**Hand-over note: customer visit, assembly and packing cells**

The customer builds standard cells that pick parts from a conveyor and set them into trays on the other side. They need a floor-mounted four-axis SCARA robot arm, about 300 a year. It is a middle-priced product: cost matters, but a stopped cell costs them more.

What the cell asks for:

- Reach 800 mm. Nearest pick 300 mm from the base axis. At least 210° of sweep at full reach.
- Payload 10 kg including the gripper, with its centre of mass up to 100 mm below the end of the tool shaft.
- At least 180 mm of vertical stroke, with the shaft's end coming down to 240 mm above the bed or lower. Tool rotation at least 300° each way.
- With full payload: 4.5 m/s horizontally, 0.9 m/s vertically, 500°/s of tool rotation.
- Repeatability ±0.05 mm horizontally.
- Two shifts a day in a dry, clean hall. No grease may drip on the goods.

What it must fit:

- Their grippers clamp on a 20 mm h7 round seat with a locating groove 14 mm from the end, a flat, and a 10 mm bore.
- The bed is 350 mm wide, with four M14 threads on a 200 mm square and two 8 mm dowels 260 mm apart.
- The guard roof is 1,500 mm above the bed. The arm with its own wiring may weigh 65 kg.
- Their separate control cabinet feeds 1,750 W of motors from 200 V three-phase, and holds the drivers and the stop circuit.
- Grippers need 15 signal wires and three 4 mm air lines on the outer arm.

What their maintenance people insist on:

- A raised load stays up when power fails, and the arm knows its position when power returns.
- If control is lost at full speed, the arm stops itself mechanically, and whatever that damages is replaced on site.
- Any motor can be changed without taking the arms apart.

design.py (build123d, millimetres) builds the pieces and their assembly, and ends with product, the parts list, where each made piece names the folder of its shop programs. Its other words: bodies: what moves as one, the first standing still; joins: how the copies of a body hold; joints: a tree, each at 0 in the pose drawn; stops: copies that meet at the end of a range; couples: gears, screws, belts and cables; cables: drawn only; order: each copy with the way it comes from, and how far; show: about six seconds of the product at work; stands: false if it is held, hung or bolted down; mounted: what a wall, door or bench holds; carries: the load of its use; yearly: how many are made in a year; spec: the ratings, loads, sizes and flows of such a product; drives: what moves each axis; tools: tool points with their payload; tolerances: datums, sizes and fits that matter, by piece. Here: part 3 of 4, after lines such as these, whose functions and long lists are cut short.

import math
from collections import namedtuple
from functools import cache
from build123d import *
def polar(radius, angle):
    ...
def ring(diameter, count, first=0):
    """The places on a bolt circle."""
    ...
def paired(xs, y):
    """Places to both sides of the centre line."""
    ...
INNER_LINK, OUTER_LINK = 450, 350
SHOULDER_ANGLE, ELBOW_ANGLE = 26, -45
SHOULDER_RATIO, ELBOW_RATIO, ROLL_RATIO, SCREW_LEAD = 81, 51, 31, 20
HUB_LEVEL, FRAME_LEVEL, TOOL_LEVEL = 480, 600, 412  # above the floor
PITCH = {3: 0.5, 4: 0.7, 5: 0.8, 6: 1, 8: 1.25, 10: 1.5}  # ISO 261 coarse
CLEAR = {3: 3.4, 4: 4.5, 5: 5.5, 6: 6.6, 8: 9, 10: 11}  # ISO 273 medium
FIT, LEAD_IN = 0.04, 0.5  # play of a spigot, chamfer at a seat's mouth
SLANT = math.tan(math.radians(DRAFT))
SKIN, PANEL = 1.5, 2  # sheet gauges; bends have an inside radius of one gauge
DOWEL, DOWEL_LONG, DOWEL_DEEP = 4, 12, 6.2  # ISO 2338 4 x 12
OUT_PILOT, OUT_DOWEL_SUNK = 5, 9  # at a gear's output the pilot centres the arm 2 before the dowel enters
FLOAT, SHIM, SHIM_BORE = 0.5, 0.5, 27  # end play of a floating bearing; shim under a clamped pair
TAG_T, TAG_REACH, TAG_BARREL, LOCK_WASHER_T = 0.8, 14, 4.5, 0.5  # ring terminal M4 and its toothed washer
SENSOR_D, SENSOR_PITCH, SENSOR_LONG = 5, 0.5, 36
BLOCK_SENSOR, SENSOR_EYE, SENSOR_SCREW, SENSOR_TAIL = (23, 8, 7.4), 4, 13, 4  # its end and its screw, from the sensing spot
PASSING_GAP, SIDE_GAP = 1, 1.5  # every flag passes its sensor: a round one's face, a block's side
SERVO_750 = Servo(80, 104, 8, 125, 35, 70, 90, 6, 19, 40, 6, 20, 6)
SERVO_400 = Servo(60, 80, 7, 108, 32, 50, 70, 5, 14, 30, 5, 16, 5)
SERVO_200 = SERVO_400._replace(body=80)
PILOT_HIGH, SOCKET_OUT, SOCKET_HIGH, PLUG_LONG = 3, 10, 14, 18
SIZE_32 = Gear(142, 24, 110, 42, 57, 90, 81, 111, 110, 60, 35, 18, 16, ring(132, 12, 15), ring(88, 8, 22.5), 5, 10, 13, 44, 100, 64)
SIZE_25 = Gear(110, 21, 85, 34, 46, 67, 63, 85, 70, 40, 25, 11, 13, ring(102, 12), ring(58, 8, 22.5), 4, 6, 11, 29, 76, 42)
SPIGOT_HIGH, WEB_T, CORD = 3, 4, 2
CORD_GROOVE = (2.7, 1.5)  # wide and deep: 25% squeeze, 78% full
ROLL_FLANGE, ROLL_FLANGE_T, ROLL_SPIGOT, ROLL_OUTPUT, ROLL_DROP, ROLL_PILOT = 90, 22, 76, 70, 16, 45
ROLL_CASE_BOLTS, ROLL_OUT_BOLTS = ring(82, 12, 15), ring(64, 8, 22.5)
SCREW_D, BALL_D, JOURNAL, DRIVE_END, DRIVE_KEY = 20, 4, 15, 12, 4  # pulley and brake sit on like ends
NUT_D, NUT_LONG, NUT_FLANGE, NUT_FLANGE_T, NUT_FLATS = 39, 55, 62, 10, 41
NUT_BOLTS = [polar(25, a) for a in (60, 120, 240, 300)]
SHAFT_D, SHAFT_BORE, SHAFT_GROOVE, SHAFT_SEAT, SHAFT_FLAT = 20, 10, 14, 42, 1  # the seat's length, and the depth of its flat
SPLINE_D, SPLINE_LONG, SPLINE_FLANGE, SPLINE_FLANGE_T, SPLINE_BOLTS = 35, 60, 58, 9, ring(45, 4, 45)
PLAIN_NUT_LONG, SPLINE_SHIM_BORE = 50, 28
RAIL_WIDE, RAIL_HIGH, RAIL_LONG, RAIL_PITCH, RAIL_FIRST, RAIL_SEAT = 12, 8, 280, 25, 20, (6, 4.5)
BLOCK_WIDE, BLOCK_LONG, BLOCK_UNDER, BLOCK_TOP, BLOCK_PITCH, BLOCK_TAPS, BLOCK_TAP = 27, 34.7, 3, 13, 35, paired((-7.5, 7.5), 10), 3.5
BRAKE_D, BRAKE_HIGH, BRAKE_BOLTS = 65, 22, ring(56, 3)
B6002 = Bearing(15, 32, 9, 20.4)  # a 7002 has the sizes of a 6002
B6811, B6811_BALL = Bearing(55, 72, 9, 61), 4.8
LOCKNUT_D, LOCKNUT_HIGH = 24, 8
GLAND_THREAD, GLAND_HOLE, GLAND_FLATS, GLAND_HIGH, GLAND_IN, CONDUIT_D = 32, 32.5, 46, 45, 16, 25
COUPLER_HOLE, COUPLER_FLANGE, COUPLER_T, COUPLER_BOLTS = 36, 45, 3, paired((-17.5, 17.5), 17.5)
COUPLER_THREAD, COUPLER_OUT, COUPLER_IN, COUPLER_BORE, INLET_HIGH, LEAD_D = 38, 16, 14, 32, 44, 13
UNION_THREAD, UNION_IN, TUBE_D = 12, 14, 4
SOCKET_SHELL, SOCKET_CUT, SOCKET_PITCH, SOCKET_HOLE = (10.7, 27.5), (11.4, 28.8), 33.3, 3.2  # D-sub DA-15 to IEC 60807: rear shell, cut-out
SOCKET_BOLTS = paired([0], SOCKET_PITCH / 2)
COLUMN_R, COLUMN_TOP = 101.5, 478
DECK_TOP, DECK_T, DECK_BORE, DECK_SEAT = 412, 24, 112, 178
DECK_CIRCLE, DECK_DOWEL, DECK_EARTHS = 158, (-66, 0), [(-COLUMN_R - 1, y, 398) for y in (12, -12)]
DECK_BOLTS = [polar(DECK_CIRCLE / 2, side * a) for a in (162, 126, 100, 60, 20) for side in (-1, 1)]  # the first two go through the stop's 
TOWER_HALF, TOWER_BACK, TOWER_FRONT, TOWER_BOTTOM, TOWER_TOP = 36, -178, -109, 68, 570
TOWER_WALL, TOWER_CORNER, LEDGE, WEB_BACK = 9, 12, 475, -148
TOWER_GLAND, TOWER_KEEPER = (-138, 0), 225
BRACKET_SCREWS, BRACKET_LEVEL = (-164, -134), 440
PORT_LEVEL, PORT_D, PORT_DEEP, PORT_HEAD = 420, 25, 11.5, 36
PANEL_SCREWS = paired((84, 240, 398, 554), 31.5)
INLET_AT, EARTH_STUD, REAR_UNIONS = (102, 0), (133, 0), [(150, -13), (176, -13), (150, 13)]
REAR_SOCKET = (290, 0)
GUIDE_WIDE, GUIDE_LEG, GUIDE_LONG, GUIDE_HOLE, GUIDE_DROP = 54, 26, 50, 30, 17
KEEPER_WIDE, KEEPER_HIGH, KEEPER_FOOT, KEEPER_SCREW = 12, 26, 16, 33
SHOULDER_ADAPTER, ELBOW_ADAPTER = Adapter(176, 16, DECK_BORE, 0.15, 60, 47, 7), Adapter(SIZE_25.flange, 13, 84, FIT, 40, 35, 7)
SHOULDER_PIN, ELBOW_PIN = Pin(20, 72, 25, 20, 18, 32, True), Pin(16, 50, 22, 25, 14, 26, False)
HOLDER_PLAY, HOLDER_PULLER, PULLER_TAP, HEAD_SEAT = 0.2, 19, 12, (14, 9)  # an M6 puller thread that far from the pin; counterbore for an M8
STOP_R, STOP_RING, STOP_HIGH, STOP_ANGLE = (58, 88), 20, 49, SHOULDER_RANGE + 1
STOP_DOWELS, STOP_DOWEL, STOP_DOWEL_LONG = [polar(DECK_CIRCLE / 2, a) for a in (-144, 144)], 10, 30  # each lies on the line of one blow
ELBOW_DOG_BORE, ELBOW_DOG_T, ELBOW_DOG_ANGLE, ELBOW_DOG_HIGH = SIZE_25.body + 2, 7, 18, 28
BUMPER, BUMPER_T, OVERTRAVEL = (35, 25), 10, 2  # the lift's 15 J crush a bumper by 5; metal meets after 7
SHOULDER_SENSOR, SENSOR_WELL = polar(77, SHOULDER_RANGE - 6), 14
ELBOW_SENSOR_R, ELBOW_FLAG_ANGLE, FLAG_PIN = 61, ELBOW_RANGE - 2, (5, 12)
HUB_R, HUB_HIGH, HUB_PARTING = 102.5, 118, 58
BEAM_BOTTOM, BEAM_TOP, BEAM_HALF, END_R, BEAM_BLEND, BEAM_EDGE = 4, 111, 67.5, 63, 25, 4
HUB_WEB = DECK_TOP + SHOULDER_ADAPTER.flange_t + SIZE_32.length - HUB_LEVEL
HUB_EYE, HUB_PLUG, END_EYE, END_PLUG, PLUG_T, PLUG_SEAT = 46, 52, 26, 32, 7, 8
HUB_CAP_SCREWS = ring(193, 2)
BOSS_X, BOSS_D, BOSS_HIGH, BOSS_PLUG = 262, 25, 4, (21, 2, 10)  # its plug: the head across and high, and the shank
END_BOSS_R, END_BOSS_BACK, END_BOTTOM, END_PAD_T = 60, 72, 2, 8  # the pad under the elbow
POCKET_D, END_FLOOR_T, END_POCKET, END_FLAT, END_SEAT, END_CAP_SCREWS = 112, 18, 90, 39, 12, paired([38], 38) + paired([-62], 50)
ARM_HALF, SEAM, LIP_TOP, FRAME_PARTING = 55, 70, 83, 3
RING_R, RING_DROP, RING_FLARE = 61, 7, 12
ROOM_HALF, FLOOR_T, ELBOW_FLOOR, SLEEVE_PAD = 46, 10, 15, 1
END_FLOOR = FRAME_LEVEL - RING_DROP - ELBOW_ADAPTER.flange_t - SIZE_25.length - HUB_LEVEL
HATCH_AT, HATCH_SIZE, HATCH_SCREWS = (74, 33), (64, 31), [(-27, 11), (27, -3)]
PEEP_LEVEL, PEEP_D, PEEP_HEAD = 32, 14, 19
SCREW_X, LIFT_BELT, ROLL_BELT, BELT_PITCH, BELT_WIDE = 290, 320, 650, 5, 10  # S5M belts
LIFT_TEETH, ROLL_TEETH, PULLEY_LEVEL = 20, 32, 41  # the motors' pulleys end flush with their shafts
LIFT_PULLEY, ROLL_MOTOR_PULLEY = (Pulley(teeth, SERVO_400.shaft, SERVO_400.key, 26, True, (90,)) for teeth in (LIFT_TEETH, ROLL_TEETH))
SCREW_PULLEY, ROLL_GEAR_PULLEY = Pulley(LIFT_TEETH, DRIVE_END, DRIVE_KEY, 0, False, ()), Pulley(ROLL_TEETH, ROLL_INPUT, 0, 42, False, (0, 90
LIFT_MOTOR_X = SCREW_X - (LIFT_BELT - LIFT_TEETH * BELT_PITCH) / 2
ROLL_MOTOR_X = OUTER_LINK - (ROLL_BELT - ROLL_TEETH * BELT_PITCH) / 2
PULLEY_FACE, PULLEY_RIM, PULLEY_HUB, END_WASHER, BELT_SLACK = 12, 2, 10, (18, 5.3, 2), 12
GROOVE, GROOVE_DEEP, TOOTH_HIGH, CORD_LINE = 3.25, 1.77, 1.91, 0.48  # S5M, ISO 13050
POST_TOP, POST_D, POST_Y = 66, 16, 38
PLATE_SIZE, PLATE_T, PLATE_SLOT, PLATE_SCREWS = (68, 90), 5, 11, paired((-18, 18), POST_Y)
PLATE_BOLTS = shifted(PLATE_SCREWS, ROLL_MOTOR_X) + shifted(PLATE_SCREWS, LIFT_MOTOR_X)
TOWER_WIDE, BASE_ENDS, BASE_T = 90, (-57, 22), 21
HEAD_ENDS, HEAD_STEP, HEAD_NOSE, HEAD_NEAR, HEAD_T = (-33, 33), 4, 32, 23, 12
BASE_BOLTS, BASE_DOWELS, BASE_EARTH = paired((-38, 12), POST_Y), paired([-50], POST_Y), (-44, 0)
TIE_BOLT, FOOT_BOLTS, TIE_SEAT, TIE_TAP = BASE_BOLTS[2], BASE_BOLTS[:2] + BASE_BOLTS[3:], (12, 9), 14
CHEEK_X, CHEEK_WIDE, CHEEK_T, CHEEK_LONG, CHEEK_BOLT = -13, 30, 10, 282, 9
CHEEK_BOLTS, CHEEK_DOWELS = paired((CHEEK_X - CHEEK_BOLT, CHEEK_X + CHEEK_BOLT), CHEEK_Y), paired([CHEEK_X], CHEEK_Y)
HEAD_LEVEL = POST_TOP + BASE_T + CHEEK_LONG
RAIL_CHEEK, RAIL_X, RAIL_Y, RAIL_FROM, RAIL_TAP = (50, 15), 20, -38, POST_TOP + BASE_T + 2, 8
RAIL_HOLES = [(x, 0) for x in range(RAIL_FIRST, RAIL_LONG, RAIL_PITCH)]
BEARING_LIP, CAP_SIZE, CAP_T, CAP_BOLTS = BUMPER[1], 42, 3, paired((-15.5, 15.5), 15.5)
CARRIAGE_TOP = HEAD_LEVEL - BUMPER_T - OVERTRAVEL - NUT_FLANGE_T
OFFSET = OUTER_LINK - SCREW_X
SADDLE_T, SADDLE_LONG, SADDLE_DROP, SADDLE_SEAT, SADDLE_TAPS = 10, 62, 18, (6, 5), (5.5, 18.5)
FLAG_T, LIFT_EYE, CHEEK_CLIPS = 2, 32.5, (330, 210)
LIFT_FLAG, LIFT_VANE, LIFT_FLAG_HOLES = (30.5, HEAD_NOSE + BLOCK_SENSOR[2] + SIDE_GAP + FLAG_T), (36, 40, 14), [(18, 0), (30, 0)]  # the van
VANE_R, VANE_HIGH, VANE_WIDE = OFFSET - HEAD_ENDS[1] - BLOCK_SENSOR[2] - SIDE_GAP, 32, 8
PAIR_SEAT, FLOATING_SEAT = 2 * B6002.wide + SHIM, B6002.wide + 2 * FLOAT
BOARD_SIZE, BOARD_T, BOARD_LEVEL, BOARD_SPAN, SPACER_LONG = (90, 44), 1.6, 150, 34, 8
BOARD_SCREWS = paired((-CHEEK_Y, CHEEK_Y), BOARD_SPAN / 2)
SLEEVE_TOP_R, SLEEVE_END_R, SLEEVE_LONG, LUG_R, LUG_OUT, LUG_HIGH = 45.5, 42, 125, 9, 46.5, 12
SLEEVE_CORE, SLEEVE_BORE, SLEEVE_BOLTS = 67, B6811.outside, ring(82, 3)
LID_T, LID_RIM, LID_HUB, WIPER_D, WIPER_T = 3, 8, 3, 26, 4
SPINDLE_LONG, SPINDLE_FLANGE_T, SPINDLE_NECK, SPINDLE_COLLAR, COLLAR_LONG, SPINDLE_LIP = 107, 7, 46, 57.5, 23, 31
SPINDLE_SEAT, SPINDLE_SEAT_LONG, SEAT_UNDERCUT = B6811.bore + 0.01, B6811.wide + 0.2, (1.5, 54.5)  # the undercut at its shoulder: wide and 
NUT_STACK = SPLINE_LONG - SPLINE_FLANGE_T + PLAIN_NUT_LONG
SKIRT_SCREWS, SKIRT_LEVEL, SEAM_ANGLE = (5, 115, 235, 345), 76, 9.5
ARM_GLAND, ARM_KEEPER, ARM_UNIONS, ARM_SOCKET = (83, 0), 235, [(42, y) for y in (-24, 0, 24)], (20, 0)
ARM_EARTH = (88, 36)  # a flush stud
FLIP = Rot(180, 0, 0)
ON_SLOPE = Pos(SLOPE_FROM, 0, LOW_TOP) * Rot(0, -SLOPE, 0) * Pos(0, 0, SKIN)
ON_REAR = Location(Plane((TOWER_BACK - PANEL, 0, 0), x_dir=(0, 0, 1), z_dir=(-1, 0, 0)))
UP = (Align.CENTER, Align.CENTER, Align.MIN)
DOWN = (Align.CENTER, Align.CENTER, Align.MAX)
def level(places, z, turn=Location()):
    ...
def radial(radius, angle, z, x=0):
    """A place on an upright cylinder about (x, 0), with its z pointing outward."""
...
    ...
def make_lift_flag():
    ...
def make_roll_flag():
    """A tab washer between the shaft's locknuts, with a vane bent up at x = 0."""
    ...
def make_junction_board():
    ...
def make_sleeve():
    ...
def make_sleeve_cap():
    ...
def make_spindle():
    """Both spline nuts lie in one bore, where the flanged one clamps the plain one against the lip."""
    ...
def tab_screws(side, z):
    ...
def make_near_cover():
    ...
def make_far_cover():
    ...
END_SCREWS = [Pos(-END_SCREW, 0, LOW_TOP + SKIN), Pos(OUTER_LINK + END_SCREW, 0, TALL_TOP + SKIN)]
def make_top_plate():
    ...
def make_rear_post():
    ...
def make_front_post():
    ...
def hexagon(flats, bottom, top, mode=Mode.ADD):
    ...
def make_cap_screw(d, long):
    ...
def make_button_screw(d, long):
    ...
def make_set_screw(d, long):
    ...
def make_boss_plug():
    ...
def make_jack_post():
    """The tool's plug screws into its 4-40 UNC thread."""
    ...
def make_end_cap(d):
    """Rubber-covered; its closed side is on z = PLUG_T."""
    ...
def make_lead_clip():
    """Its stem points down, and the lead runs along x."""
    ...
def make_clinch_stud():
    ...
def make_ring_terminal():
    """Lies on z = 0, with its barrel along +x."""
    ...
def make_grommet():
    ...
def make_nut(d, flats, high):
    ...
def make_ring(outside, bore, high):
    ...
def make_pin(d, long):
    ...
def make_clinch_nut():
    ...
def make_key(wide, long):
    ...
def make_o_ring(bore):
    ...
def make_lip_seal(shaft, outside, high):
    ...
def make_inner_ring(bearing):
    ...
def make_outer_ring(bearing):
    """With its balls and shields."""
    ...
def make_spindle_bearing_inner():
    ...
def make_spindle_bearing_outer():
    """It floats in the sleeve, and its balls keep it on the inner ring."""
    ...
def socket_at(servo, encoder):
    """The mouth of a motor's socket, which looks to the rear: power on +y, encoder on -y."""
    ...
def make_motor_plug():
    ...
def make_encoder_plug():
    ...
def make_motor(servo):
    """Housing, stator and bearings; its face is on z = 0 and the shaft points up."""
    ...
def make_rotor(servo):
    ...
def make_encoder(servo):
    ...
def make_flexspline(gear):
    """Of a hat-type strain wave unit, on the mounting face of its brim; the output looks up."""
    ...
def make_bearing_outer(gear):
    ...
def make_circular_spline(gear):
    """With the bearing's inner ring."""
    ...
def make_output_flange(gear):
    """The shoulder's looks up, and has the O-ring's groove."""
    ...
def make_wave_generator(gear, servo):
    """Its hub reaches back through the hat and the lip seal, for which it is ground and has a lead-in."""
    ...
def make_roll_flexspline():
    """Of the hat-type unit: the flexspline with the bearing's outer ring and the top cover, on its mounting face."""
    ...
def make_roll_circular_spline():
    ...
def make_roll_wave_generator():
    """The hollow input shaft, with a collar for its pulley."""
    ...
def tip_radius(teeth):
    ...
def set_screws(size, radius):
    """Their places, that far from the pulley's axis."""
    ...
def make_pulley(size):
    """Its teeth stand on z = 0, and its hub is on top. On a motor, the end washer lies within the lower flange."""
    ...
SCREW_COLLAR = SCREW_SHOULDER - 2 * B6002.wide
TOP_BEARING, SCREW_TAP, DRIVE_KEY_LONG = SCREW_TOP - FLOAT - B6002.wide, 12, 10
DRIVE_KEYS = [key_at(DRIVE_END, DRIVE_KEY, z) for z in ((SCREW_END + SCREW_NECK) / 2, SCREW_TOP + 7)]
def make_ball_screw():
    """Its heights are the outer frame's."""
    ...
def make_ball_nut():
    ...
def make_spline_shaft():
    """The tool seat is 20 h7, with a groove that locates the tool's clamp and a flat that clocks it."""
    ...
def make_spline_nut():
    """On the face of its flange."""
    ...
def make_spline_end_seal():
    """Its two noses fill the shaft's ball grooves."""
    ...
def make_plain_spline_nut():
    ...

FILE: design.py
def rail_section(play=0):
    """With a ball track in each side."""
    with BuildSketch(Plane.YZ) as section:
        Rectangle(RAIL_WIDE + 2 * play, RAIL_HIGH + play, align=(Align.CENTER, Align.MIN))
        with Locations((-RAIL_WIDE / 2, RAIL_HIGH - 2.5), (RAIL_WIDE / 2, RAIL_HIGH - 2.5)):
            Circle(1.2 - play, mode=Mode.SUBTRACT)
    return section.sketch


def make_guide_rail():
    """It lies on z = 0 and runs along +x."""
    with BuildPart() as rail:
        extrude(rail_section(), amount=RAIL_LONG)
        through(level(RAIL_HOLES, RAIL_HIGH), 3.5, RAIL_HIGH)
        through(level(RAIL_HOLES, RAIL_HIGH), *RAIL_SEAT)
    return rail.part


def make_guide_block():
    with BuildPart() as block:
        with Locations((0, 0, BLOCK_UNDER)):
            Box(BLOCK_LONG, BLOCK_WIDE, BLOCK_TOP - BLOCK_UNDER, align=UP)
        extrude(rail_section(FIT), amount=BLOCK_LONG, both=True, mode=Mode.SUBTRACT)
        through(level(BLOCK_TAPS, BLOCK_TOP), 3, BLOCK_TAP)
    return block.part


def make_locknut():
    with BuildPart() as nut:
        turned([(JOURNAL / 2, 0), (10, 0), (LOCKNUT_D / 2, 1.5), (LOCKNUT_D / 2, LOCKNUT_HIGH), (JOURNAL / 2, LOCKNUT_HIGH)])
        with PolarLocations(LOCKNUT_D / 2, 4):
            Box(3.6, 4, LOCKNUT_HIGH, align=UP, mode=Mode.SUBTRACT)
    return nut.part


def make_brake_coil():
    """Magnet body, springs and armature of a power-off brake."""
    with BuildPart() as coil:
        turned([(BEARING_LIP / 2, 0), (BRAKE_D / 2, 0), (BRAKE_D / 2, BRAKE_HIGH), (10.1, BRAKE_HIGH), (10.1, 8.05), (23.5, 8.05), (23.5, 3.95), (BEARING_LIP / 2, 3.95)])
        through(level(BRAKE_BOLTS, BRAKE_HIGH), CLEAR[4], BRAKE_HIGH)
    return coil.part


def make_brake_disc():
    with BuildPart() as disc:
        turned([(DRIVE_END / 2, 0), (10, 0), (10, 4), (23, 4), (23, 8), (10, 8), (10, 14), (DRIVE_END / 2, 14)])
        keyway(DRIVE_END, DRIVE_KEY, 0, 14)
    return disc.part


def make_belt(teeth, span):
    """From the motor's pulley along +x."""
    r = tip_radius(teeth)
    with BuildPart() as belt:
        with BuildSketch():
            with Locations((span / 2, 0)):
                SlotCenterToCenter(span, 2 * r + 3.4)
                SlotCenterToCenter(span, 2 * r, mode=Mode.SUBTRACT)
                with GridLocations(BELT_PITCH, 2 * (r - TOOTH_HIGH) + GROOVE, int(span / BELT_PITCH) - 5, 2):
                    Circle(GROOVE / 2)
        extrude(amount=BELT_WIDE)
    return belt.part


def make_sensor():
    """Its sensing face is on z = 0, and its lead leaves at the top."""
    with BuildPart() as sensor:
        Cylinder(SENSOR_D / 2, SENSOR_LONG, align=UP)
    return sensor.part


def make_block_sensor():
    """It senses above the origin; its screw and lead are at the low end, on +x."""
    long, wide, high = BLOCK_SENSOR
    side = [(-SENSOR_EYE, 0), (long - SENSOR_EYE, 0), (long - SENSOR_EYE, SENSOR_TAIL), (SENSOR_SCREW - 4, SENSOR_TAIL), (SENSOR_SCREW - 4, high), (-SENSOR_EYE, high)]
    with BuildPart() as sensor:
        extrude(outline(side, Plane.XZ), amount=wide / 2, both=True)
        through([Pos(SENSOR_SCREW, 0, SENSOR_TAIL)], 3.2, SENSOR_TAIL)
    return sensor.part


def make_conduit_gland():
    bore = CONDUIT_D / 2 + 0.1
    with BuildPart() as gland:
        turned([(bore, -GLAND_IN), (GLAND_THREAD / 2, -GLAND_IN), (GLAND_THREAD / 2, 0), (24.5, 0), (24.5, 7), (20, 8), (20, 12), (22.5, 13), (22.5, 36, 7), (15, 40), (14.5, GLAND_HIGH), (bore, GLAND_HIGH)])
        with Locations((0, 0, -20)):
            Box(GLAND_FLATS, 60, 80, align=UP, mode=Mode.INTERSECT)
        with Locations((0, 0, 15)):
            with PolarLocations(22.5, 12, 15):
                Box(2, 5, 15, align=UP, mode=Mode.SUBTRACT)
    return gland.part


# The conduit holds sheathed robot cable with ETFE cores. Each motor lead is 4 x 0.75 mm2 for 600 V: cores of 1.55 lay up to 3.75, under 0.1 of tape,
# 0.3 of braided screen and 0.7 of PUR. Each encoder lead is two screened pairs of 0.14 mm2, the user's 15 x 0.1 mm2 with a screen, the board's 7 x 0.14, the earth 1.5.
# With the air tubes they fill 59% of the conduit's smooth bore of 21, where 60% is allowed, and lie greased and loose; the plugs go on after they are drawn in
MOTOR_D, SHOULDER_LEAD_D, SIGNAL_D, USER_D, BOARD_D, EARTH_D = 6, 7.5, 4, 5.5, 4.5, 2.5
# The motor leads lie in the middle; user, board and earth in the valleys between them; encoder leads and tubes outside
MOTOR_LAY, VALLEY_LAY, SIGNAL_LAY, TUBE_LAY = ring(7.2, 3, 90), ring(14, 3, 30), [polar(8.3, a) for a in (70, 110, 190)], [polar(8.3, a) for a in (310, 350, 230)]
LAY, LAY_D = [VALLEY_LAY[0], *SIGNAL_LAY, VALLEY_LAY[1], *MOTOR_LAY, VALLEY_LAY[2]], (USER_D, *[SIGNAL_D] * 3, BOARD_D, *[MOTOR_D] * 3, EARTH_D)
GRIP_LONG, GRIP_SPREAD = 12, 1.2  # the grips hold the leads that much further apart


def spread(place):
    return GRIP_SPREAD * place[0], GRIP_SPREAD * place[1]


def make_harness_grip():
    with BuildPart() as grip:
        with BuildSketch():
            Circle(CONDUIT_D / 2 + 0.3)
            for place, d in zip(LAY + TUBE_LAY, LAY_D + (TUBE_D,) * 3):
                with Locations(spread(place)):
                    Circle(d / 2 + 0.05, mode=Mode.SUBTRACT)
        extrude(amount=GRIP_LONG)
    return grip.part


INLET_LEADS = paired([0], LEAD_D / 2 + 0.5)

def coupler_nose(bottom, mode, play=0):
    """The plug's nose, with the keyway that lets it in one way only."""
    with BuildSketch(Plane.XY.offset(bottom)) as section:
        Circle(COUPLER_BORE / 2 - play)
        with Locations((COUPLER_BORE / 2, 0)):
            Rectangle(4 + 2 * play, 3 + 2 * play, mode=Mode.SUBTRACT)
    extrude(section.sketch, amount=COUPLER_OUT - bottom, mode=mode)


def make_harness_connector():
    """The panel socket, on its flange."""
    r = COUPLER_THREAD / 2
    with BuildPart() as socket:
        with BuildSketch():
            RectangleRounded(COUPLER_FLANGE, COUPLER_FLANGE, 4)
        extrude(amount=COUPLER_T)
        turned([(0, -COUPLER_IN), (COUPLER_HOLE / 2 - 1, -COUPLER_IN), (COUPLER_HOLE / 2 - 0.25, 0), (r, 0), (r, COUPLER_OUT - 1), (r - 1, COUPLER_OUT), (0, COUPLER_OUT)])
        coupler_nose(COUPLER_T, Mode.SUBTRACT)
        through(level(COUPLER_BOLTS, COUPLER_T), 3.2, COUPLER_T)
    return socket.part


def make_harness_plug():
    """As seated on its socket: coupling ring, and a back shell whose nut clamps both cables."""
    r, ring_from = COUPLER_THREAD / 2, COUPLER_T + 3
    with BuildPart() as plug:
        turned([(r, ring_from), (21.5, ring_from), (21.5, 17), (20, 17), (20, 20), (23, 20), (23, INLET_HIGH, 6), (0, INLET_HIGH), (0, COUPLER_OUT), (r, COUPLER_OUT)])
        hexagon(46.5, 20, 36)
        coupler_nose(COUPLER_T + 1, Mode.ADD, 0.1)
        through(level(INLET_LEADS, INLET_HIGH), LEAD_D + 0.1, INLET_HIGH - COUPLER_OUT - 4)
    return plug.part


def make_air_union():
    with BuildPart() as union:
        hexagon(14, 0, 4)
        turned([(0, -UNION_IN), (UNION_THREAD / 2, -UNION_IN), (UNION_THREAD / 2, 0), (6, 11), (4.5, 11), (4.5, 13), (6.5, 13), (6.5, 15), (0, 15)])
        through([Pos(0, 0, 15)], TUBE_D + 0.1, 15 + UNION_IN)
    return union.part


def make_user_socket():
    with BuildPart() as socket:
        with BuildSketch():
            RectangleRounded(12.5, 39, 1.5)
        extrude(amount=1)
        extrude(outline([(-4, -11.5, 2), (4, -12.5, 2), (4, 12.5, 2), (-4, 11.5, 2)]), amount=7)
        Box(*SOCKET_SHELL, 9, align=DOWN)
        through(level(SOCKET_BOLTS, 1), SOCKET_HOLE, 1)
        through(level([(1.4, 2.74 * k) for k in (-3.5, -2.5, -1.5, -0.5, 0.5, 1.5, 2.5, 3.5)] + [(-1.4, 2.74 * k) for k in range(-3, 4)], 7), 1.2, 4)
    return socket.part


def make_blanking_plug(hole, head, long):
    with BuildPart() as plug:
        turned([(hole / 2 - 2, -long), (hole / 2 - 0.6, -long), (hole / 2 + 0.3, 1 - long), (hole / 2 + 0.3, 0), (head / 2, 0), (head / 2, 2, 1.2), (hole / 2 - 2, 2), (hole / 2 - 3, 1.2), (0, 1.2), (0, -1), (hole / 2 - 2, -1)])
    return plug.part


# ================================================================ where things stand
INNER = Pos(0, 0, HUB_LEVEL) * Rot(0, 0, SHOULDER_ANGLE)
OUTER = Rot(0, 0, SHOULDER_ANGLE) * Pos(INNER_LINK, 0, FRAME_LEVEL) * Rot(0, 0, ELBOW_ANGLE)
SHOULDER_GEAR = Pos(0, 0, DECK_TOP + SHOULDER_ADAPTER.flange_t)
SHOULDER_OUTPUT = SHOULDER_GEAR * Rot(0, 0, SHOULDER_ANGLE)
SHOULDER_MOTOR = SHOULDER_GEAR * Pos(0, 0, -motor_face(SIZE_32, SERVO_750))
SHOULDER_HOLDER, ELBOW_HOLDER = INNER * Pos(*SHOULDER_DOG, DOG_TOP) * FLIP, INNER * Pos(*ELBOW_STOP, BEAM_BOTTOM)
ELBOW_GEAR = OUTER * Pos(0, 0, -RING_DROP - ELBOW_ADAPTER.flange_t) * FLIP
ELBOW_OUTPUT = ELBOW_GEAR * Rot(0, 0, ELBOW_ANGLE)
ELBOW_MOTOR = ELBOW_GEAR * Pos(0, 0, -motor_face(SIZE_25, SERVO_400))
LIFT_MOTOR, ROLL_MOTOR = (OUTER * Pos(x, 0, POST_TOP + PLATE_T) * FLIP for x in (LIFT_MOTOR_X, ROLL_MOTOR_X))
SHOULDER_STATOR = SHOULDER_MOTOR * Rot(0, 0, 180)
MOTORS = [(SHOULDER_STATOR, SERVO_750), (ELBOW_MOTOR, SERVO_400), (LIFT_MOTOR, SERVO_400), (ROLL_MOTOR, SERVO_200)]
SCREW, TOOL = OUTER * Pos(SCREW_X, 0, 0), OUTER * Pos(OUTER_LINK, 0, 0)
FOOT, HEAD, CARRIAGE = (SCREW * Pos(0, 0, z) for z in (POST_TOP, HEAD_LEVEL, CARRIAGE_TOP))
NEAR_CHEEK, FAR_CHEEK = (FOOT * Pos(*at, BASE_T) for at in CHEEK_DOWELS)
RAIL = NEAR_CHEEK * ON_RAIL
GUIDE_BLOCKS = RAIL * Pos(CARRIAGE_TOP - SADDLE_DROP - RAIL_FROM, 0, 0)
ROLL_GEAR, SLEEVE = TOOL * Pos(0, 0, FLOOR_T), TOOL * Pos(0, 0, -SLEEVE_PAD)
SPINDLE, LID = ROLL_GEAR * Pos(0, 0, -ROLL_DROP), SLEEVE * Pos(0, 0, -SLEEVE_LONG)
SPLINE, SHAFT = SPINDLE * Pos(0, 0, -SPINDLE_LONG), TOOL * Pos(0, 0, TOOL_LEVEL - FRAME_LEVEL)
SPINDLE_BEARING = SPLINE * Pos(0, 0, SPINDLE_SEAT_LONG - B6811.wide)
BOARD = SCREW * Location(Plane((CHEEK_X - CHEEK_WIDE / 2 - SPACER_LONG, 0, BOARD_LEVEL), x_dir=(0, -1, 0), z_dir=(-1, 0, 0)))
SLOPE_AT, INLET = OUTER * ON_SLOPE, ON_REAR * Pos(*INLET_AT)
GLANDS = [Pos(*TOWER_GLAND, TOWER_TOP) * Rot(0, 0, TOWER_KEEPER), SLOPE_AT * Pos(*ARM_GLAND) * Rot(0, 0, ARM_KEEPER)]
TOWER_MOUTH, ARM_MOUTH = Pos(*TOWER_GLAND, TOWER_TOP), SLOPE_AT * Pos(*ARM_GLAND) * Rot(0, 180, 0)
PANELS = [(ON_REAR, REAR_UNIONS, REAR_SOCKET, PANEL), (SLOPE_AT, ARM_UNIONS, ARM_SOCKET, SKIN)]
SENSORS = [Pos(*SHOULDER_SENSOR, HUB_LEVEL + DOG_TOP - pin_long(SHOULDER_PIN) - PASSING_GAP) * FLIP, OUTER * Pos(ELBOW_SENSOR_R, 0, -RING_DROP)]
GUIDE = Pos(GUIDE_X, TOWER_WALL - TOWER_HALF, BRACKET_LEVEL - GUIDE_DROP) * Rot(0, 0, 90)
# The clips, each with its x up along its lead: inside the frame's lip, and on the near and the far cheek
CLIPS = [OUTER * Location(Plane((FRAME_CLIP.position.X, ROOM_HALF + (SKIRT_LEVEL - FLOOR_T) * SLANT, SKIRT_LEVEL), x_dir=(0, 0, 1), z_dir=(0, -1, 0))),
         *(cheek * at * Rot(0, 0, 180) for cheek, seats in ((NEAR_CHEEK, REAR_CLIP_SEATS), (FAR_CHEEK, CLIP_SEATS)) for at in seats)]
# Earth points, each with its z off the bare metal: inside the rear panel, two on the pedestal, outside the rear panel, lift tower, top plate
EARTHS = [ON_REAR * Pos(*EARTH_STUD, -PANEL) * FLIP, *ON_DECK_EARTHS, ON_REAR * Pos(*EARTH_STUD), FOOT * Pos(*BASE_EARTH, BASE_T), SLOPE_AT * Pos(*ARM_EARTH, -SKIN) * FLIP]
TAG_ANGLES, TAG_SEATS = [(0,), (180,), (180, 130), (-90,), (180, 130), (180,)], [LOCK_WASHER_T + nut for nut in (0, 0, 0, 3.2, 0, 0)]
TAGS = [at * Pos(0, 0, z + k * TAG_T) * Rot(0, 0, angle) for at, z, angles in zip(EARTHS, TAG_SEATS, TAG_ANGLES) for k, angle in enumerate(angles)]
TAG_TOPS = [at * Pos(0, 0, z + len(angles) * TAG_T) for at, z, angles in zip(EARTHS, TAG_SEATS, TAG_ANGLES)]


def on(frame, places, z, turn=Location()):
    return [frame * p for p in level(places, z, turn)]


# The lift motor's, the ball screw's, the roll motor's and the roll gear's pulley
PULLEYS = [(OUTER * Pos(x, 0, PULLEY_LEVEL), size) for x, size in
           ((LIFT_MOTOR_X, LIFT_PULLEY), (SCREW_X, SCREW_PULLEY), (ROLL_MOTOR_X, ROLL_MOTOR_PULLEY), (OUTER_LINK, ROLL_GEAR_PULLEY))]
SET_SCREWS = [at * p for at, size in PULLEYS for p in set_screws(size, size.bore / 2 + 6)]
PULLEY_ENDS = [at * Pos(0, 0, 0 if size.on_motor else -PULLEY_RIM) * FLIP for at, size in PULLEYS[:3]]


if __name__ == "__main__":
    cap, button, grub = make_cap_screw, make_button_screw, make_set_screw
    dowel, sensor, block, clinch, locknut, union = make_pin(DOWEL, DOWEL_LONG), make_sensor(), make_block_sensor(), make_clinch_nut(), make_locknut(), make_air_union()
    door, keeper, gland, socket, jack_post = make_pedestal_cover(), make_gland_keeper(), make_conduit_gland(), make_user_socket(), make_jack_post()
    plate, guide_block, bearing_cap, bumper, clip = make_motor_plate(), make_guide_block(), make_bearing_cap(), make_lift_bumper(), make_lead_clip()
    terminal, washer, grip, motor_plug, encoder_plug = make_ring_terminal(), make_ring(10, 5.3, 1), make_harness_grip(), make_motor_plug(), make_encoder_plug()
    inner_6002, outer_6002, stop_dowel = make_inner_ring(B6002), make_outer_ring(B6002), make_pin(STOP_DOWEL, STOP_DOWEL_LONG)
    pulleys, sunk, half = [at * make_pulley(size) for at, size in PULLEYS], CORD_GROOVE[1] / 2, DOWEL_LONG / 2
    caps = [FOOT * Pos(0, 0, BASE_T), CARRIAGE * Pos(OFFSET, 0, 0)]
    paired_bearings = [at * Pos(0, 0, -k * B6002.wide) for at in caps for k in (2, 1)]
    end = INNER * Pos(INNER_LINK, 0, 0)
    assembly = Compound(children=[
        Location() * make_pedestal(),  # Pedestal-1
        *[Rot(0, 0, side) * door for side in (-90, 90)],  # Pedestal cover
        *[p * button(4, 10) for side in (-90, 90) for p in door_screws(side, COLUMN_R + SKIN)],  # Pedestal cover screw
        radial(COLUMN_R, -90, PORT_LEVEL) * make_blanking_plug(PORT_D, PORT_HEAD, 8),  # Pedestal plug-1
        ON_REAR * make_rear_panel(),  # Rear panel-1
        *[p * button(4, 10) for p in on(ON_REAR, PANEL_SCREWS, 0)],  # Rear panel screw
        INLET * make_harness_connector(),  # Harness connector-1
        *[p * button(3, 10) for p in on(INLET, COUPLER_BOLTS, COUPLER_T)],  # Connector screw
        *[p * make_nut(3, 5.5, 2.4) for p in on(INLET, COUPLER_BOLTS, -PANEL - 2.4)],  # Connector nut
        INLET * make_harness_plug(),  # Harness plug-1
        GUIDE * make_harness_guide(),  # Harness guide-1
        *[GUIDE * p * clinch for p in GUIDE_NUTS],  # Bracket nut
        GUIDE * Pos(*GUIDE_EYE) * make_grommet(),  # Guide grommet-1
        *[beside(x, -TOWER_HALF, BRACKET_LEVEL) * button(4, 14) for x in BRACKET_SCREWS],  # Guide screw
        *[g * gland for g in GLANDS],  # Conduit gland
        *[p * grip for p in (TOWER_MOUTH * Pos(0, 0, -GLAND_IN), ARM_MOUTH * Pos(0, 0, GLAND_IN - GRIP_LONG))],  # Harness grip
        *[g * Pos(0, 0, -t - 6) * Rot(0, 0, a) * make_nut(GLAND_THREAD, 36, 6) for g, t, a in zip(GLANDS, (TOWER_WALL, SKIN), (45, 0))],  # Gland nut
        *[g * Pos(GLAND_FLATS / 2, 0, 0) * keeper for g in GLANDS],  # Gland keeper
        *[g * Pos(KEEPER_SCREW, 0, SKIN) * button(4, 8) for g in GLANDS],  # Keeper screw
        GLANDS[1] * Pos(KEEPER_SCREW, 0, -SKIN) * FLIP * make_nut(4, 7, 3.2),  # Keeper nut-1
        *[p * union for at, unions, _, _ in PANELS for p in on(at, unions, 0)],  # Air union
        *[p * make_nut(UNION_THREAD, 18, 6) for at, unions, _, t in PANELS for p in on(at, unions, -t - 6)],  # Union nut
        *[at * Pos(*place) * socket for at, _, place, _ in PANELS],  # User socket
        *[p * jack_post for at, _, place, _ in PANELS for p in on(at * Pos(*place), SOCKET_BOLTS, 1)],  # Socket screw
        *[p * make_nut(3, 5.5, 2.4) for at, _, place, t in PANELS for p in on(at * Pos(*place), SOCKET_BOLTS, -t - 2.4)],  # Socket nut
        # Earth
        TAG_TOPS[0] * button(4, 14),  # Earth stud-1
        EARTHS[5] * Pos(0, 0, -SKIN) * make_clinch_stud(),  # Cover earth stud-1
        *[at * make_ring(8, 4.3, LOCK_WASHER_T) for at in EARTHS],  # Earth washer
        *[p * terminal for p in TAGS],  # Earth terminal
        *[p * make_nut(4, 7, 3.2) for p in (EARTHS[3] * Pos(0, 0, LOCK_WASHER_T), TAG_TOPS[3], TAG_TOPS[5])],  # Earth nut
        *[TAG_TOPS[k] * button(4, 10) for k in (1, 2, 4)],  # Earth screw
        # Shoulder
        SHOULDER_GEAR * make_shoulder_adapter(),  # Shoulder adapter-1
        Pos(*DECK_DOWEL, DECK_TOP - half) * dowel,  # Deck dowel-1
        *[p * cap(8, 50) for p in on(SHOULDER_GEAR, DECK_BOLTS[2:], STOP_RING)],  # Deck screw
        SHOULDER_GEAR * GREASE_PORT * grub(6, 8),  # Grease plug-1
        SHOULDER_MOTOR * Pos(0, 0, PILOT_HIGH + 2) * make_lip_seal(SIZE_32.hub, SHOULDER_ADAPTER.seal, SHOULDER_ADAPTER.seal_t),  # Shoulder seal-1
        SHOULDER_STATOR * make_motor(SERVO_750),  # Shoulder motor-1
        SHOULDER_MOTOR * make_rotor(SERVO_750),  # Shoulder rotor-1
        SHOULDER_STATOR * make_encoder(SERVO_750),  # Shoulder encoder-1
        *[p * cap(6, 18) for p in on(SHOULDER_MOTOR, motor_bolts(SERVO_750), -SERVO_750.flange, FLIP)],  # Shoulder motor screw
        SHOULDER_MOTOR * motor_key_at(SERVO_750) * make_key(SERVO_750.key, SERVO_750.key_long),  # Shoulder key-1
        SHOULDER_OUTPUT * make_circular_spline(SIZE_32),  # Shoulder circular spline-1
        SHOULDER_GEAR * make_bearing_outer(SIZE_32),  # Shoulder roller bearing-1
        SHOULDER_OUTPUT * make_output_flange(SIZE_32),  # Shoulder output flange-1
        SHOULDER_GEAR * make_flexspline(SIZE_32),  # Shoulder flexspline-1
        SHOULDER_GEAR * make_wave_generator(SIZE_32, SERVO_750),  # Shoulder wave generator-1
        SHOULDER_GEAR * Pos(0, 0, SIZE_32.web + WEB_T) * make_ring(12, 6.4, 1.6),  # Shoulder shaft washer-1
        SHOULDER_GEAR * Pos(0, 0, SIZE_32.web + WEB_T + 1.6) * cap(6, 16),  # Shoulder shaft screw-1
        *[p * cap(5, 35) for p in on(SHOULDER_GEAR, SIZE_32.case_bolts, SIZE_32.flange_t)],  # Shoulder gear screw
        SHOULDER_GEAR * Pos(0, 0, sunk) * make_o_ring(SIZE_32.case_seal),  # Shoulder case O-ring-1
        SHOULDER_GEAR * Pos(0, 0, SIZE_32.length - sunk) * make_o_ring(SIZE_32.out_seal),  # Shoulder output O-ring-1
        SHOULDER_GEAR * make_shoulder_stop(),  # Shoulder stop-1
        *[p * stop_dowel for p in on(SHOULDER_GEAR, STOP_DOWELS, -STOP_DOWEL_LONG / 2)],  # Stop dowel
        *[p * cap(8, 70) for p in on(SHOULDER_GEAR, DECK_BOLTS[:2], STOP_HIGH - HEAD_SEAT[1])],  # Long deck screw
        # Inner arm
        INNER * make_inner_arm(),  # Inner arm-1
        INNER * Pos(*out_dowel(SIZE_32), HUB_WEB - OUT_DOWEL_SUNK) * dowel,  # Hub dowel-1
        *[p * make_ring(20, 10.5, 2) for p in on(INNER, SIZE_32.out_bolts, HUB_FLOOR)],  # Hub washer
        *[p * cap(10, 30) for p in on(INNER, SIZE_32.out_bolts, HUB_FLOOR + 2)],  # Hub screw
        INNER * Pos(0, 0, HUB_FLOOR - PLUG_SEAT) * make_end_cap(HUB_PLUG),  # Hub seal cap-1
        SHOULDER_HOLDER * make_shoulder_holder(),  # Shoulder holder-1
        SHOULDER_HOLDER * make_shoulder_dog(),  # Shoulder dog-1
        SHOULDER_HOLDER * Pos(0, 0, SHOULDER_PIN.seat) * make_shoulder_buffer(),  # Shoulder buffer-1
        INNER * Pos(0, 0, HUB_HIGH) * make_hub_cap(),  # Hub cap-1
        *[p * button(4, 10) for p in on(INNER, HUB_CAP_SCREWS, HUB_HIGH + PANEL)],  # Hub cap screw
        INNER * Pos(BOSS_X, 0, BEAM_TOP + BOSS_HIGH) * make_boss_plug(),  # Boss plug-1
        ELBOW_HOLDER * make_elbow_holder(),  # Elbow holder-1
        ELBOW_HOLDER * make_elbow_stop_pin(),  # Elbow stop pin-1
        ELBOW_HOLDER * Pos(0, 0, ELBOW_PIN.seat) * make_elbow_buffer(),  # Elbow buffer-1
        *[p * cap(8, 30) for at, pin in ((SHOULDER_HOLDER, SHOULDER_PIN), (ELBOW_HOLDER, ELBOW_PIN)) for p in on(at, holder_screws(pin), HEAD_SEAT[1], FLIP)],  # Holder screw
        INNER * Pos(*ELBOW_FLAG, FRAME_LEVEL - RING_DROP - PASSING_GAP - FLAG_PIN[1] - HUB_LEVEL) * make_pin(FLAG_PIN[0] + 0.08, FLAG_PIN[1]),  # Elbow flag-1
        end * Pos(*out_dowel(SIZE_25), END_FLOOR + OUT_DOWEL_SUNK) * FLIP * dowel,  # Elbow dowel-1
        *[p * make_ring(11, 6.4, 1.6) for p in on(end, SIZE_25.out_bolts, END_UNDER, FLIP)],  # Elbow output washer
        *[p * cap(6, 30) for p in on(end, SIZE_25.out_bolts, END_UNDER - 1.6, FLIP)],  # Elbow output screw
        end * Pos(0, 0, END_UNDER + PLUG_SEAT) * FLIP * make_end_cap(END_PLUG),  # Elbow seal cap-1
        end * Pos(0, 0, END_BOTTOM - PANEL) * make_elbow_cap(),  # Elbow cap-1
        *[p * button(4, 10) for p in on(end, END_CAP_SCREWS, END_BOTTOM - PANEL, FLIP)],  # Elbow cap screw
        # Elbow
        ELBOW_GEAR * make_elbow_adapter(),  # Elbow adapter-1
        ELBOW_MOTOR * Pos(0, 0, PILOT_HIGH + 2) * make_lip_seal(SIZE_25.hub, ELBOW_ADAPTER.seal, ELBOW_ADAPTER.seal_t),  # Elbow seal-1
        ELBOW_MOTOR * make_motor(SERVO_400),  # Elbow motor-1
        ELBOW_MOTOR * make_rotor(SERVO_400),  # Elbow rotor-1
        ELBOW_MOTOR * make_encoder(SERVO_400),  # Elbow encoder-1
        *[p * cap(5, 14) for p in on(ELBOW_MOTOR, motor_bolts(SERVO_400), -SERVO_400.flange, FLIP)],  # Elbow motor screw
        *[at * motor_key_at(servo) * make_key(servo.key, servo.key_long) for at, servo in MOTORS[1:]],  # Shaft key
        ELBOW_OUTPUT * make_circular_spline(SIZE_25),  # Elbow circular spline-1
        ELBOW_GEAR * make_bearing_outer(SIZE_25),  # Elbow roller bearing-1
        ELBOW_OUTPUT * make_output_flange(SIZE_25),  # Elbow output flange-1
        ELBOW_GEAR * make_flexspline(SIZE_25),  # Elbow flexspline-1
        ELBOW_GEAR * make_wave_generator(SIZE_25, SERVO_400),  # Elbow wave generator-1
        ELBOW_GEAR * Pos(0, 0, SIZE_25.web + WEB_T) * washer,  # Elbow shaft washer-1
        ELBOW_GEAR * Pos(0, 0, SIZE_25.web + WEB_T + 1) * cap(5, 14),  # Elbow shaft screw-1
        *[p * cap(4, 50) for p in on(ELBOW_GEAR, SIZE_25.case_bolts[1:], SIZE_25.flange_t + ELBOW_DOG_T)],  # Elbow gear screw
        ELBOW_GEAR * Pos(0, 0, SIZE_25.flange_t) * make_elbow_dog(),  # Elbow dog-1
        ELBOW_GEAR * Pos(*SIZE_25.case_bolts[0], SIZE_25.flange_t + ELBOW_DOG_HIGH) * cap(4, 70),  # Elbow dog screw-1
        ELBOW_GEAR * Pos(0, 0, sunk) * make_o_ring(SIZE_25.case_seal),  # Elbow case O-ring-1
        ELBOW_GEAR * Pos(0, 0, SIZE_25.length + sunk) * make_o_ring(SIZE_25.out_seal),  # Elbow output O-ring-1
        # Outer frame, motors and belts
        OUTER * make_outer_frame(),  # Outer frame-1
        OUTER * ON_HATCH * make_belt_hatch(),  # Belt hatch-1
        *[p * button(4, 6) for p in on(OUTER * ON_HATCH, HATCH_SCREWS, SKIN)],  # Hatch screw
        OUTER * on_flank(0, PEEP_LEVEL) * make_blanking_plug(PEEP_D, PEEP_HEAD, 7),  # Frame plug-1
        *[OUTER * Pos(x, 0, POST_TOP) * plate for x in (ROLL_MOTOR_X, LIFT_MOTOR_X)],  # Motor plate
        *[p * washer for p in on(OUTER, PLATE_BOLTS, POST_TOP + PLATE_T)],  # Plate washer
        *[p * cap(5, 16) for p in on(OUTER, PLATE_BOLTS, POST_TOP + PLATE_T + 1)],  # Plate screw
        ROLL_MOTOR * make_motor(SERVO_200),  # Roll motor-1
        ROLL_MOTOR * make_rotor(SERVO_200),  # Roll rotor-1
        ROLL_MOTOR * make_encoder(SERVO_200),  # Roll encoder-1
        LIFT_MOTOR * make_motor(SERVO_400),  # Lift motor-1
        LIFT_MOTOR * make_rotor(SERVO_400),  # Lift rotor-1
        LIFT_MOTOR * make_encoder(SERVO_400),  # Lift encoder-1
        *[p * cap(5, 12) for at in (ROLL_MOTOR, LIFT_MOTOR) for p in on(at, motor_bolts(SERVO_400), -SERVO_400.flange, FLIP)],  # Motor screw
        *[at * socket_at(servo, False) * motor_plug for at, servo in MOTORS],  # Motor plug
        *[at * socket_at(servo, True) * encoder_plug for at, servo in MOTORS],  # Encoder plug
        pulleys[0],  # Lift pulley-1
        pulleys[1],  # Screw pulley-1
        pulleys[2],  # Roll motor pulley-1
        pulleys[3],  # Roll gear pulley-1
        *[p * grub(4, 6) for p in SET_SCREWS],  # Pulley set screw
        *[p * make_ring(*END_WASHER) for p in PULLEY_ENDS],  # Pulley washer
        *[p * Pos(0, 0, END_WASHER[2]) * cap(5, 12) for p in PULLEY_ENDS],  # Pulley end screw
        OUTER * Pos(LIFT_MOTOR_X, 0, PULLEY_LEVEL + 1) * make_belt(LIFT_TEETH, SCREW_X - LIFT_MOTOR_X),  # Lift belt-1
        OUTER * Pos(ROLL_MOTOR_X, 0, PULLEY_LEVEL + 1) * make_belt(ROLL_TEETH, OUTER_LINK - ROLL_MOTOR_X),  # Roll belt-1
        # Roll
        ROLL_GEAR * make_roll_flexspline(),  # Roll flexspline-1
        ROLL_GEAR * make_roll_circular_spline(),  # Roll circular spline-1
        ROLL_GEAR * make_roll_wave_generator(),  # Roll wave generator-1
        *[p * cap(3, 40) for p in on(ROLL_GEAR, ROLL_CASE_BOLTS, ROLL_FLANGE_T)],  # Roll gear screw
        SPINDLE * make_spindle(),  # Spindle-1
        *[p * cap(3, 12) for p in on(SPINDLE, ROLL_OUT_BOLTS, -SPINDLE_FLANGE_T, FLIP)],  # Spindle screw
        SPINDLE_BEARING * make_spindle_bearing_inner(),  # Spindle bearing inner-1
        SPINDLE_BEARING * make_spindle_bearing_outer(),  # Spindle bearing outer-1
        SLEEVE * make_sleeve(),  # Sleeve-1
        SPLINE * make_spline_nut(),  # Spline nut-1
        SPLINE * Pos(0, 0, -SPLINE_FLANGE_T) * make_spline_end_seal(),  # Spline end seal-1
        SPLINE * Pos(0, 0, SPLINE_LONG - SPLINE_FLANGE_T) * make_plain_spline_nut(),  # Plain spline nut-1
        SPLINE * Pos(0, 0, NUT_STACK) * make_ring(SPLINE_D - 0.2, SPLINE_SHIM_BORE, SHIM),  # Spline shim-1
        *[p * cap(5, 12) for p in on(SPLINE, SPLINE_BOLTS, 5 - SPLINE_FLANGE_T, FLIP)],  # Spline nut screw
        SHAFT * make_spline_shaft(),  # Spline shaft-1
        LID * make_sleeve_cap(),  # Sleeve cap-1
        LID * Pos(0, 0, LID_HUB - WIPER_T) * make_lip_seal(SHAFT_D, WIPER_D, WIPER_T),  # Wiper-1
        *[p * button(3, 10) for p in on(LID, SLEEVE_BOLTS, -LID_T, FLIP)],  # Sleeve cap screw
        # Lift
        FOOT * make_tower_foot(),  # Tower foot-1
        *[p * dowel for p in on(FOOT, BASE_DOWELS, -half)],  # Foot dowel

        *[p * cap(6, 35) for p in on(FOOT, FOOT_BOLTS, BASE_T)],  # Foot screw
        SCREW * Pos(*TIE_BOLT, TIE_SEAT[1]) * FLIP * cap(6, 90),  # Tie bolt-1
        FAR_CHEEK * make_tower_cheek(),  # Tower cheek-1
        NEAR_CHEEK * make_rail_cheek(),  # Rail cheek-1
        RAIL * make_guide_rail(),  # Guide rail-1
        *[p * cap(3, 10) for p in on(RAIL, RAIL_HOLES, RAIL_HIGH - RAIL_SEAT[1])],  # Rail screw
        *[p * guide_block for p in on(GUIDE_BLOCKS, BLOCKS, 0)],  # Guide block
        GUIDE_BLOCKS * Pos(0, 0, BLOCK_TOP) * make_saddle(),  # Saddle-1
        *[p * cap(3, 8) for p in on(GUIDE_BLOCKS, SADDLE_HOLES, BLOCK_TOP + SADDLE_T - SADDLE_SEAT[1])],  # Block screw
        *[CARRIAGE * p * cap(5, 35) for p in EAR_BOLTS],  # Saddle screw
        *[p * dowel for p in on(FOOT, CHEEK_DOWELS, BASE_T - half) + on(HEAD, CHEEK_DOWELS, -half)],  # Cheek dowel
        *[p * cap(5, 30) for p in on(FOOT, CHEEK_BOLTS, 0, FLIP)],  # Cheek foot screw
        HEAD * make_tower_head(),  # Tower head-1
        *[p * cap(5, 25) for p in on(HEAD, CHEEK_BOLTS, HEAD_T)],  # Cheek head screw
        *[p * inner_6002 for p in paired_bearings],  # Lift bearing inner
        *[p * outer_6002 for p in paired_bearings],  # Lift bearing outer
        *[at * Pos(0, 0, -PAIR_SEAT) * make_ring(B6002.outside - 0.2, SHIM_BORE, SHIM) for at in caps],  # Bearing shim
        SCREW * Pos(0, 0, TOP_BEARING) * inner_6002,  # Top bearing inner-1
        SCREW * Pos(0, 0, TOP_BEARING) * outer_6002,  # Top bearing outer-1
        *[p * bearing_cap for p in caps],  # Bearing cap
        *[p * button(4, 10) for at in caps for p in on(at, CAP_BOLTS, CAP_T)],  # Bearing cap screw
        *[p * bumper for p in (caps[0] * Pos(0, 0, CAP_T), HEAD * Pos(0, 0, -BUMPER_T))],  # Lift bumper
        SCREW * make_ball_screw(),  # Ball screw-1
        *[SCREW * p * make_key(DRIVE_KEY, DRIVE_KEY_LONG) for p in DRIVE_KEYS],  # Screw key
        CARRIAGE * make_ball_nut(),  # Ball nut-1
        *[p * button(5, 20) for p in on(CARRIAGE, NUT_BOLTS, NUT_FLANGE_T)],  # Ball nut screw
        CARRIAGE * make_carriage(),  # Carriage-1
        CARRIAGE * Pos(*LIFT_FLAG) * Rot(0, 0, -90) * make_lift_flag(),  # Lift flag-1
        *[p * button(4, 8) for p in on(CARRIAGE, LIFT_FLAG_BOLTS, FLAG_T)],  # Flag screw
        *[p * locknut for p in (SCREW * Pos(0, 0, SCREW_COLLAR) * FLIP, caps[1], caps[1] * Pos(0, 0, LOCKNUT_HIGH + FLAG_T))],  # Locknut
        caps[1] * Pos(-VANE_R, 0, LOCKNUT_HIGH) * make_roll_flag(),  # Roll flag-1
        HEAD * Pos(0, 0, HEAD_T) * make_brake_coil(),  # Brake coil-1
        HEAD * Pos(0, 0, HEAD_T) * make_brake_disc(),  # Brake disc-1
        *[p * cap(4, 30) for p in on(HEAD, BRAKE_BOLTS, HEAD_T + BRAKE_HIGH)],  # Brake screw
        # Sensors and board
        *[p * sensor for p in SENSORS],  # Origin sensor
        *[p * make_nut(SENSOR_D, 8, 2.5) for p in (SHOULDER_GEAR * Pos(*SHOULDER_SENSOR, STOP_RING), OUTER * Pos(ELBOW_SENSOR_R, 0, SENSOR_SEAT))],  # Sensor nut
        *[HEAD * p * block for p in HEAD_SENSORS],  # Block sensor
        *[HEAD * p * Pos(0, 0, SENSOR_TAIL) * cap(3, 10) for p in SENSOR_TAPS],  # Sensor screw
        *[p * clip for p in CLIPS],  # Lead clip
        BOARD * make_junction_board(),  # Junction board-1
        *[p * make_ring(6, 3.2, SPACER_LONG) for p in on(BOARD, BOARD_SCREWS, -SPACER_LONG)],  # Board spacer
        *[p * cap(3, 16) for p in on(BOARD, BOARD_SCREWS, BOARD_T)],  # Board screw
        # Cover
        OUTER * make_near_cover(),  # Near cover-1
        OUTER * make_far_cover(),  # Far cover-1
        *[OUTER * p * FLIP * clinch for side in (-1, 1) for p in tab_screws(side, -SKIN)],  # Tab nut
        OUTER * Pos(0, 0, LIP_TOP) * Rot(0, 0, 180) * make_rear_post(),  # Rear post-1
        TOOL * Pos(0, 0, LIP_TOP) * make_front_post(),  # Front post-1
        *[OUTER * p * button(4, 8) for side in (-1, 1) for p in skirt_screws(side, ARM_HALF)],  # Skirt screw
        *[OUTER * p * button(4, 8) for side in (-1, 1) for p in seam_screws(side, ARM_HALF)],  # Seam screw
        OUTER * make_top_plate(),  # Top plate-1
        *[OUTER * p * button(4, 6) for p in tab_screws(-1, SKIN) + tab_screws(1, SKIN)],  # Top screw
        *[OUTER * p * button(4, 8) for p in END_SCREWS],  # End screw
    ])


# ================================================================ the product
def n(piece, count=1, first=1):
    """The names of that many copies."""
    return [f"{piece}-{k}" for k in range(first, first + count)]


def one(*pieces):
    return [f"{piece}-1" for piece in pieces]


def spot(frame, x=0, y=0, z=0):
    return [round(v, 2) for v in (frame * Pos(x, y, z)).position]


def way(frame, x=0, y=0, z=0):
    return [round(v, 4) for v in ((frame * Pos(x, y, z)).position - frame.position).normalized()]


def made(name, material, finish):
    return {name: {"folder": name.lower().replace(" ", "_"), "material": material, "finish": finish}}


def bought(name, finish, grams, material="steel", threads=()):
    return {"bought": name, "finish": finish, "material": material, "grams": grams, **({"threads": list(threads)} if threads else {})}


def thread(male, d, pitch, start, end, at=(0, 0)):
    return {"male": male, "d": d, "pitch": pitch, "from": [*at, start], "to": [*at, end]}


def servo_unit(joint, servo, name, grams):
    shaft_end = thread(False, servo.end_screw, PITCH[servo.end_screw], servo.reach, servo.reach - 14)
    name = f"AC servo motor 200 V {name}, with batteryless multi-turn absolute encoder"
    return {f"{joint} motor": bought(name, "black paint", grams[0], "aluminium"), f"{joint} rotor": bought(name, "steel", grams[1], threads=[shaft_end]),
            f"{joint} encoder": bought(name, "#8c1d18 plastic", grams[2], "PBT")}


def gear_unit(joint, gear, name, grams):
    bolts = [thread(False, gear.out_screw, PITCH[gear.out_screw], gear.length, gear.length - gear.out_depth, at) for at in gear.out_bolts]
    name = f"hat-type strain wave reducer, {name}, with output flange and crossed-roller bearing"
    return {f"{joint} {part}": bought(name, finish, g, threads=bolts if part == "output flange" else ()) for part, finish, g in
            zip(GEAR_PARTS, ("blackened steel", "steel", "steel", "steel", "steel"), grams)}


def pulley(size, grams):
    holes = [{"male": False, "d": 4, "pitch": PITCH[4], "from": spot(a), "to": spot(b)} for a, b in zip(set_screws(size, size.hub / 2), set_screws(size, size.bore / 2))]
    return bought(f"timing pulley S5M, {size.teeth} teeth, {size.bore} H7 bore{' with keyway' if size.key else ''}, {'two flanges' if size.on_motor else 'one flange'}", BARE, grams, "aluminium", holes)


GEAR_PARTS = ("circular spline", "roller bearing", "output flange", "flexspline", "wave generator")
CAST = "aluminium A356"  # the foundry treats the castings to T6 before they are machined
BAR, SHEET, STEEL, MILD = "aluminium 6061-T6", "aluminium 5052-H32", "steel DC01", "mild steel S235"
TOUGH, STRONG = "structural steel S355", "steel C45"
GREY, WHITE, PALE, BARE, ZINC, BLACKENED, AMBER = "#45464b paint", "#dedcd6 paint", "#cfcecb paint", "aluminium", "zinc steel", "blackened steel", "#c98a2b plastic"
ROLL_UNIT = "hollow strain wave reducer, size 20, 31:1, sealed, with crossed-roller bearing"
SCREW_UNIT, SPLINE_UNIT, BRAKE_UNIT = "ball screw 20 x 20, ends machined", "ball spline 20, hollow shaft, ends machined, with a flanged and a plain nut, and an end seal in the flanged one", "spring-applied brake 24 V 8 W, 2 N m"
RAIL_UNIT = f"linear guide, size 12, rail {RAIL_LONG} long with two blocks"
PAIR_UNIT = "angular contact ball bearing 7002, 15 x 32 x 9, of a back-to-back pair"
SPINDLE_BEARING_UNIT = "deep groove ball bearing 6811-2RZ, 55 x 72 x 9, greased for life, 8.8 kN in motion and 8.1 at rest"
# The drives' cap screws are class 12.9; these and the set screws go in with threadlocker, the grease plug and the gears' shaft screws and washers with sealant
STANDARD = {
    "ISO7380 M3x10": ["Sleeve cap screw", "Connector screw"], "ISO7380 M4x6": ["Hatch screw", "Top screw"],
    "ISO7380 M4x8": ["Keeper screw", "Skirt screw", "Seam screw", "End screw", "Flag screw"], "ISO7380 M4x14": ["Guide screw", "Earth stud"],
    "ISO7380 M4x10": ["Pedestal cover screw", "Rear panel screw", "Hub cap screw", "Elbow cap screw", "Earth screw", "Bearing cap screw"], "ISO7380 M5x20": ["Ball nut screw"],
    "ISO4762 M3x8": ["Block screw"], "ISO4762 M3x10": ["Sensor screw", "Rail screw"], "ISO4762 M3x12": ["Spindle screw"], "ISO4762 M3x16": ["Board screw"], "ISO4762 M3x40": ["Roll gear screw"],
    "ISO4762 M4x30": ["Brake screw"], "ISO4762 M4x50": ["Elbow gear screw"], "ISO4762 M4x70": ["Elbow dog screw"],
    "ISO4762 M5x12": ["Motor screw", "Spline nut screw", "Pulley end screw"], "ISO4762 M5x14": ["Elbow motor screw", "Elbow shaft screw"], "ISO4762 M5x16": ["Plate screw"],
    "ISO4762 M5x25": ["Cheek head screw"], "ISO4762 M5x30": ["Cheek foot screw"], "ISO4762 M5x35": ["Shoulder gear screw", "Saddle screw"],
    "ISO4762 M6x16": ["Shoulder shaft screw"], "ISO4762 M6x18": ["Shoulder motor screw"], "ISO4762 M6x30": ["Elbow output screw"], "ISO4762 M6x35": ["Foot screw"],
    "ISO4762 M6x90": ["Tie bolt"], "ISO4762 M8x30": ["Holder screw"], "ISO4762 M8x50": ["Deck screw"], "ISO4762 M8x70": ["Long deck screw"], "ISO4762 M10x30": ["Hub screw"],
    "ISO4026 M4x6": ["Pulley set screw"], "ISO4026 M6x8": ["Grease plug"], "CLINCH M4": ["Tab nut", "Bracket nut"], "STUD M4x10": ["Cover earth stud"],
    "ISO4032 M3": ["Socket nut", "Connector nut"], "ISO4032 M4": ["Earth nut", "Keeper nut"], "ISO4035 M5x0.5": ["Sensor nut"], "ISO4035 M12x1": ["Union nut"],
    "ISO7089 M5": ["Elbow shaft washer", "Plate washer"], "ISO7089 M6": ["Shoulder shaft washer"], "ISO7089 M10": ["Hub washer"],
    "ISO2338 4x12": ["Deck dowel", "Hub dowel", "Elbow dowel", "Foot dowel", "Cheek dowel"],
    "ORING 100x2": ["Shoulder case O-ring"], "ORING 76x2": ["Elbow case O-ring"], "ORING 64x2": ["Shoulder output O-ring"], "ORING 42x2": ["Elbow output O-ring"],
    "BEARING 6002": ["Top bearing inner", "Top bearing outer"],
}
PIECES = {
    **made("Pedestal", CAST, GREY), **made("Pedestal cover", SHEET, GREY), **made("Rear panel", SHEET, GREY),
    **made("Harness guide", STEEL, ZINC), **made("Gland keeper", STEEL, ZINC),
    **made("Shoulder adapter", BAR, BARE), **made("Elbow adapter", BAR, BARE), **made("Shoulder dog", TOUGH, BLACKENED), **made("Elbow dog", STRONG, BLACKENED),
    **made("Shoulder holder", STRONG, BLACKENED), **made("Elbow holder", STRONG, BLACKENED),
    **made("Shoulder stop", STRONG, BLACKENED), **made("Elbow stop pin", TOUGH, BLACKENED), **made("Shoulder buffer", "TPU", AMBER), **made("Elbow buffer", "TPU", AMBER), **made("Lift bumper", "TPU", AMBER),
    **made("Inner arm", CAST, WHITE), **made("Hub cap", SHEET, WHITE), **made("Elbow cap", SHEET, WHITE),
    **made("Outer frame", CAST, WHITE), **made("Belt hatch", SHEET, PALE), **made("Motor plate", MILD, ZINC),
    **made("Tower foot", BAR, BARE), **made("Tower cheek", BAR, BARE), **made("Rail cheek", BAR, BARE), **made("Tower head", BAR, BARE), **made("Carriage", BAR, BARE), **made("Saddle", BAR, BARE),
    **made("Bearing cap", STEEL, ZINC), **made("Lift flag", STEEL, ZINC), **made("Roll flag", STEEL, ZINC), **made("Junction board", "FR4", "green plastic"),
    **made("Sleeve", CAST, WHITE), **made("Sleeve cap", BAR, WHITE), **made("Spindle", STRONG, BLACKENED),
    **made("Near cover", SHEET, PALE), **made("Far cover", SHEET, PALE), **made("Top plate", SHEET, PALE), **made("Rear post", BAR, BARE), **made("Front post", BAR, BARE),
    **{piece: {"bought": name, **({"finish": "stainless steel"} if name.startswith("ISO7380") else {})} for name, pieces in STANDARD.items() for piece in pieces},
    **servo_unit("Shoulder", SERVO_750, "750 W, 2.39 N m, 80 flange", (2000, 800, 200)),
    **servo_unit("Elbow", SERVO_400, "400 W, 1.27 N m, 60 flange", (900, 380, 120)),
    **servo_unit("Lift", SERVO_400, "400 W, 1.27 N m, 60 flange", (900, 380, 120)),
    **servo_unit("Roll", SERVO_200, "200 W, 0.64 N m, 60 flange", (620, 260, 120)),
    **gear_unit("Shoulder", SIZE_32, f"size 32, {SHOULDER_RATIO}:1", (1150, 950, 720, 450, 460)),
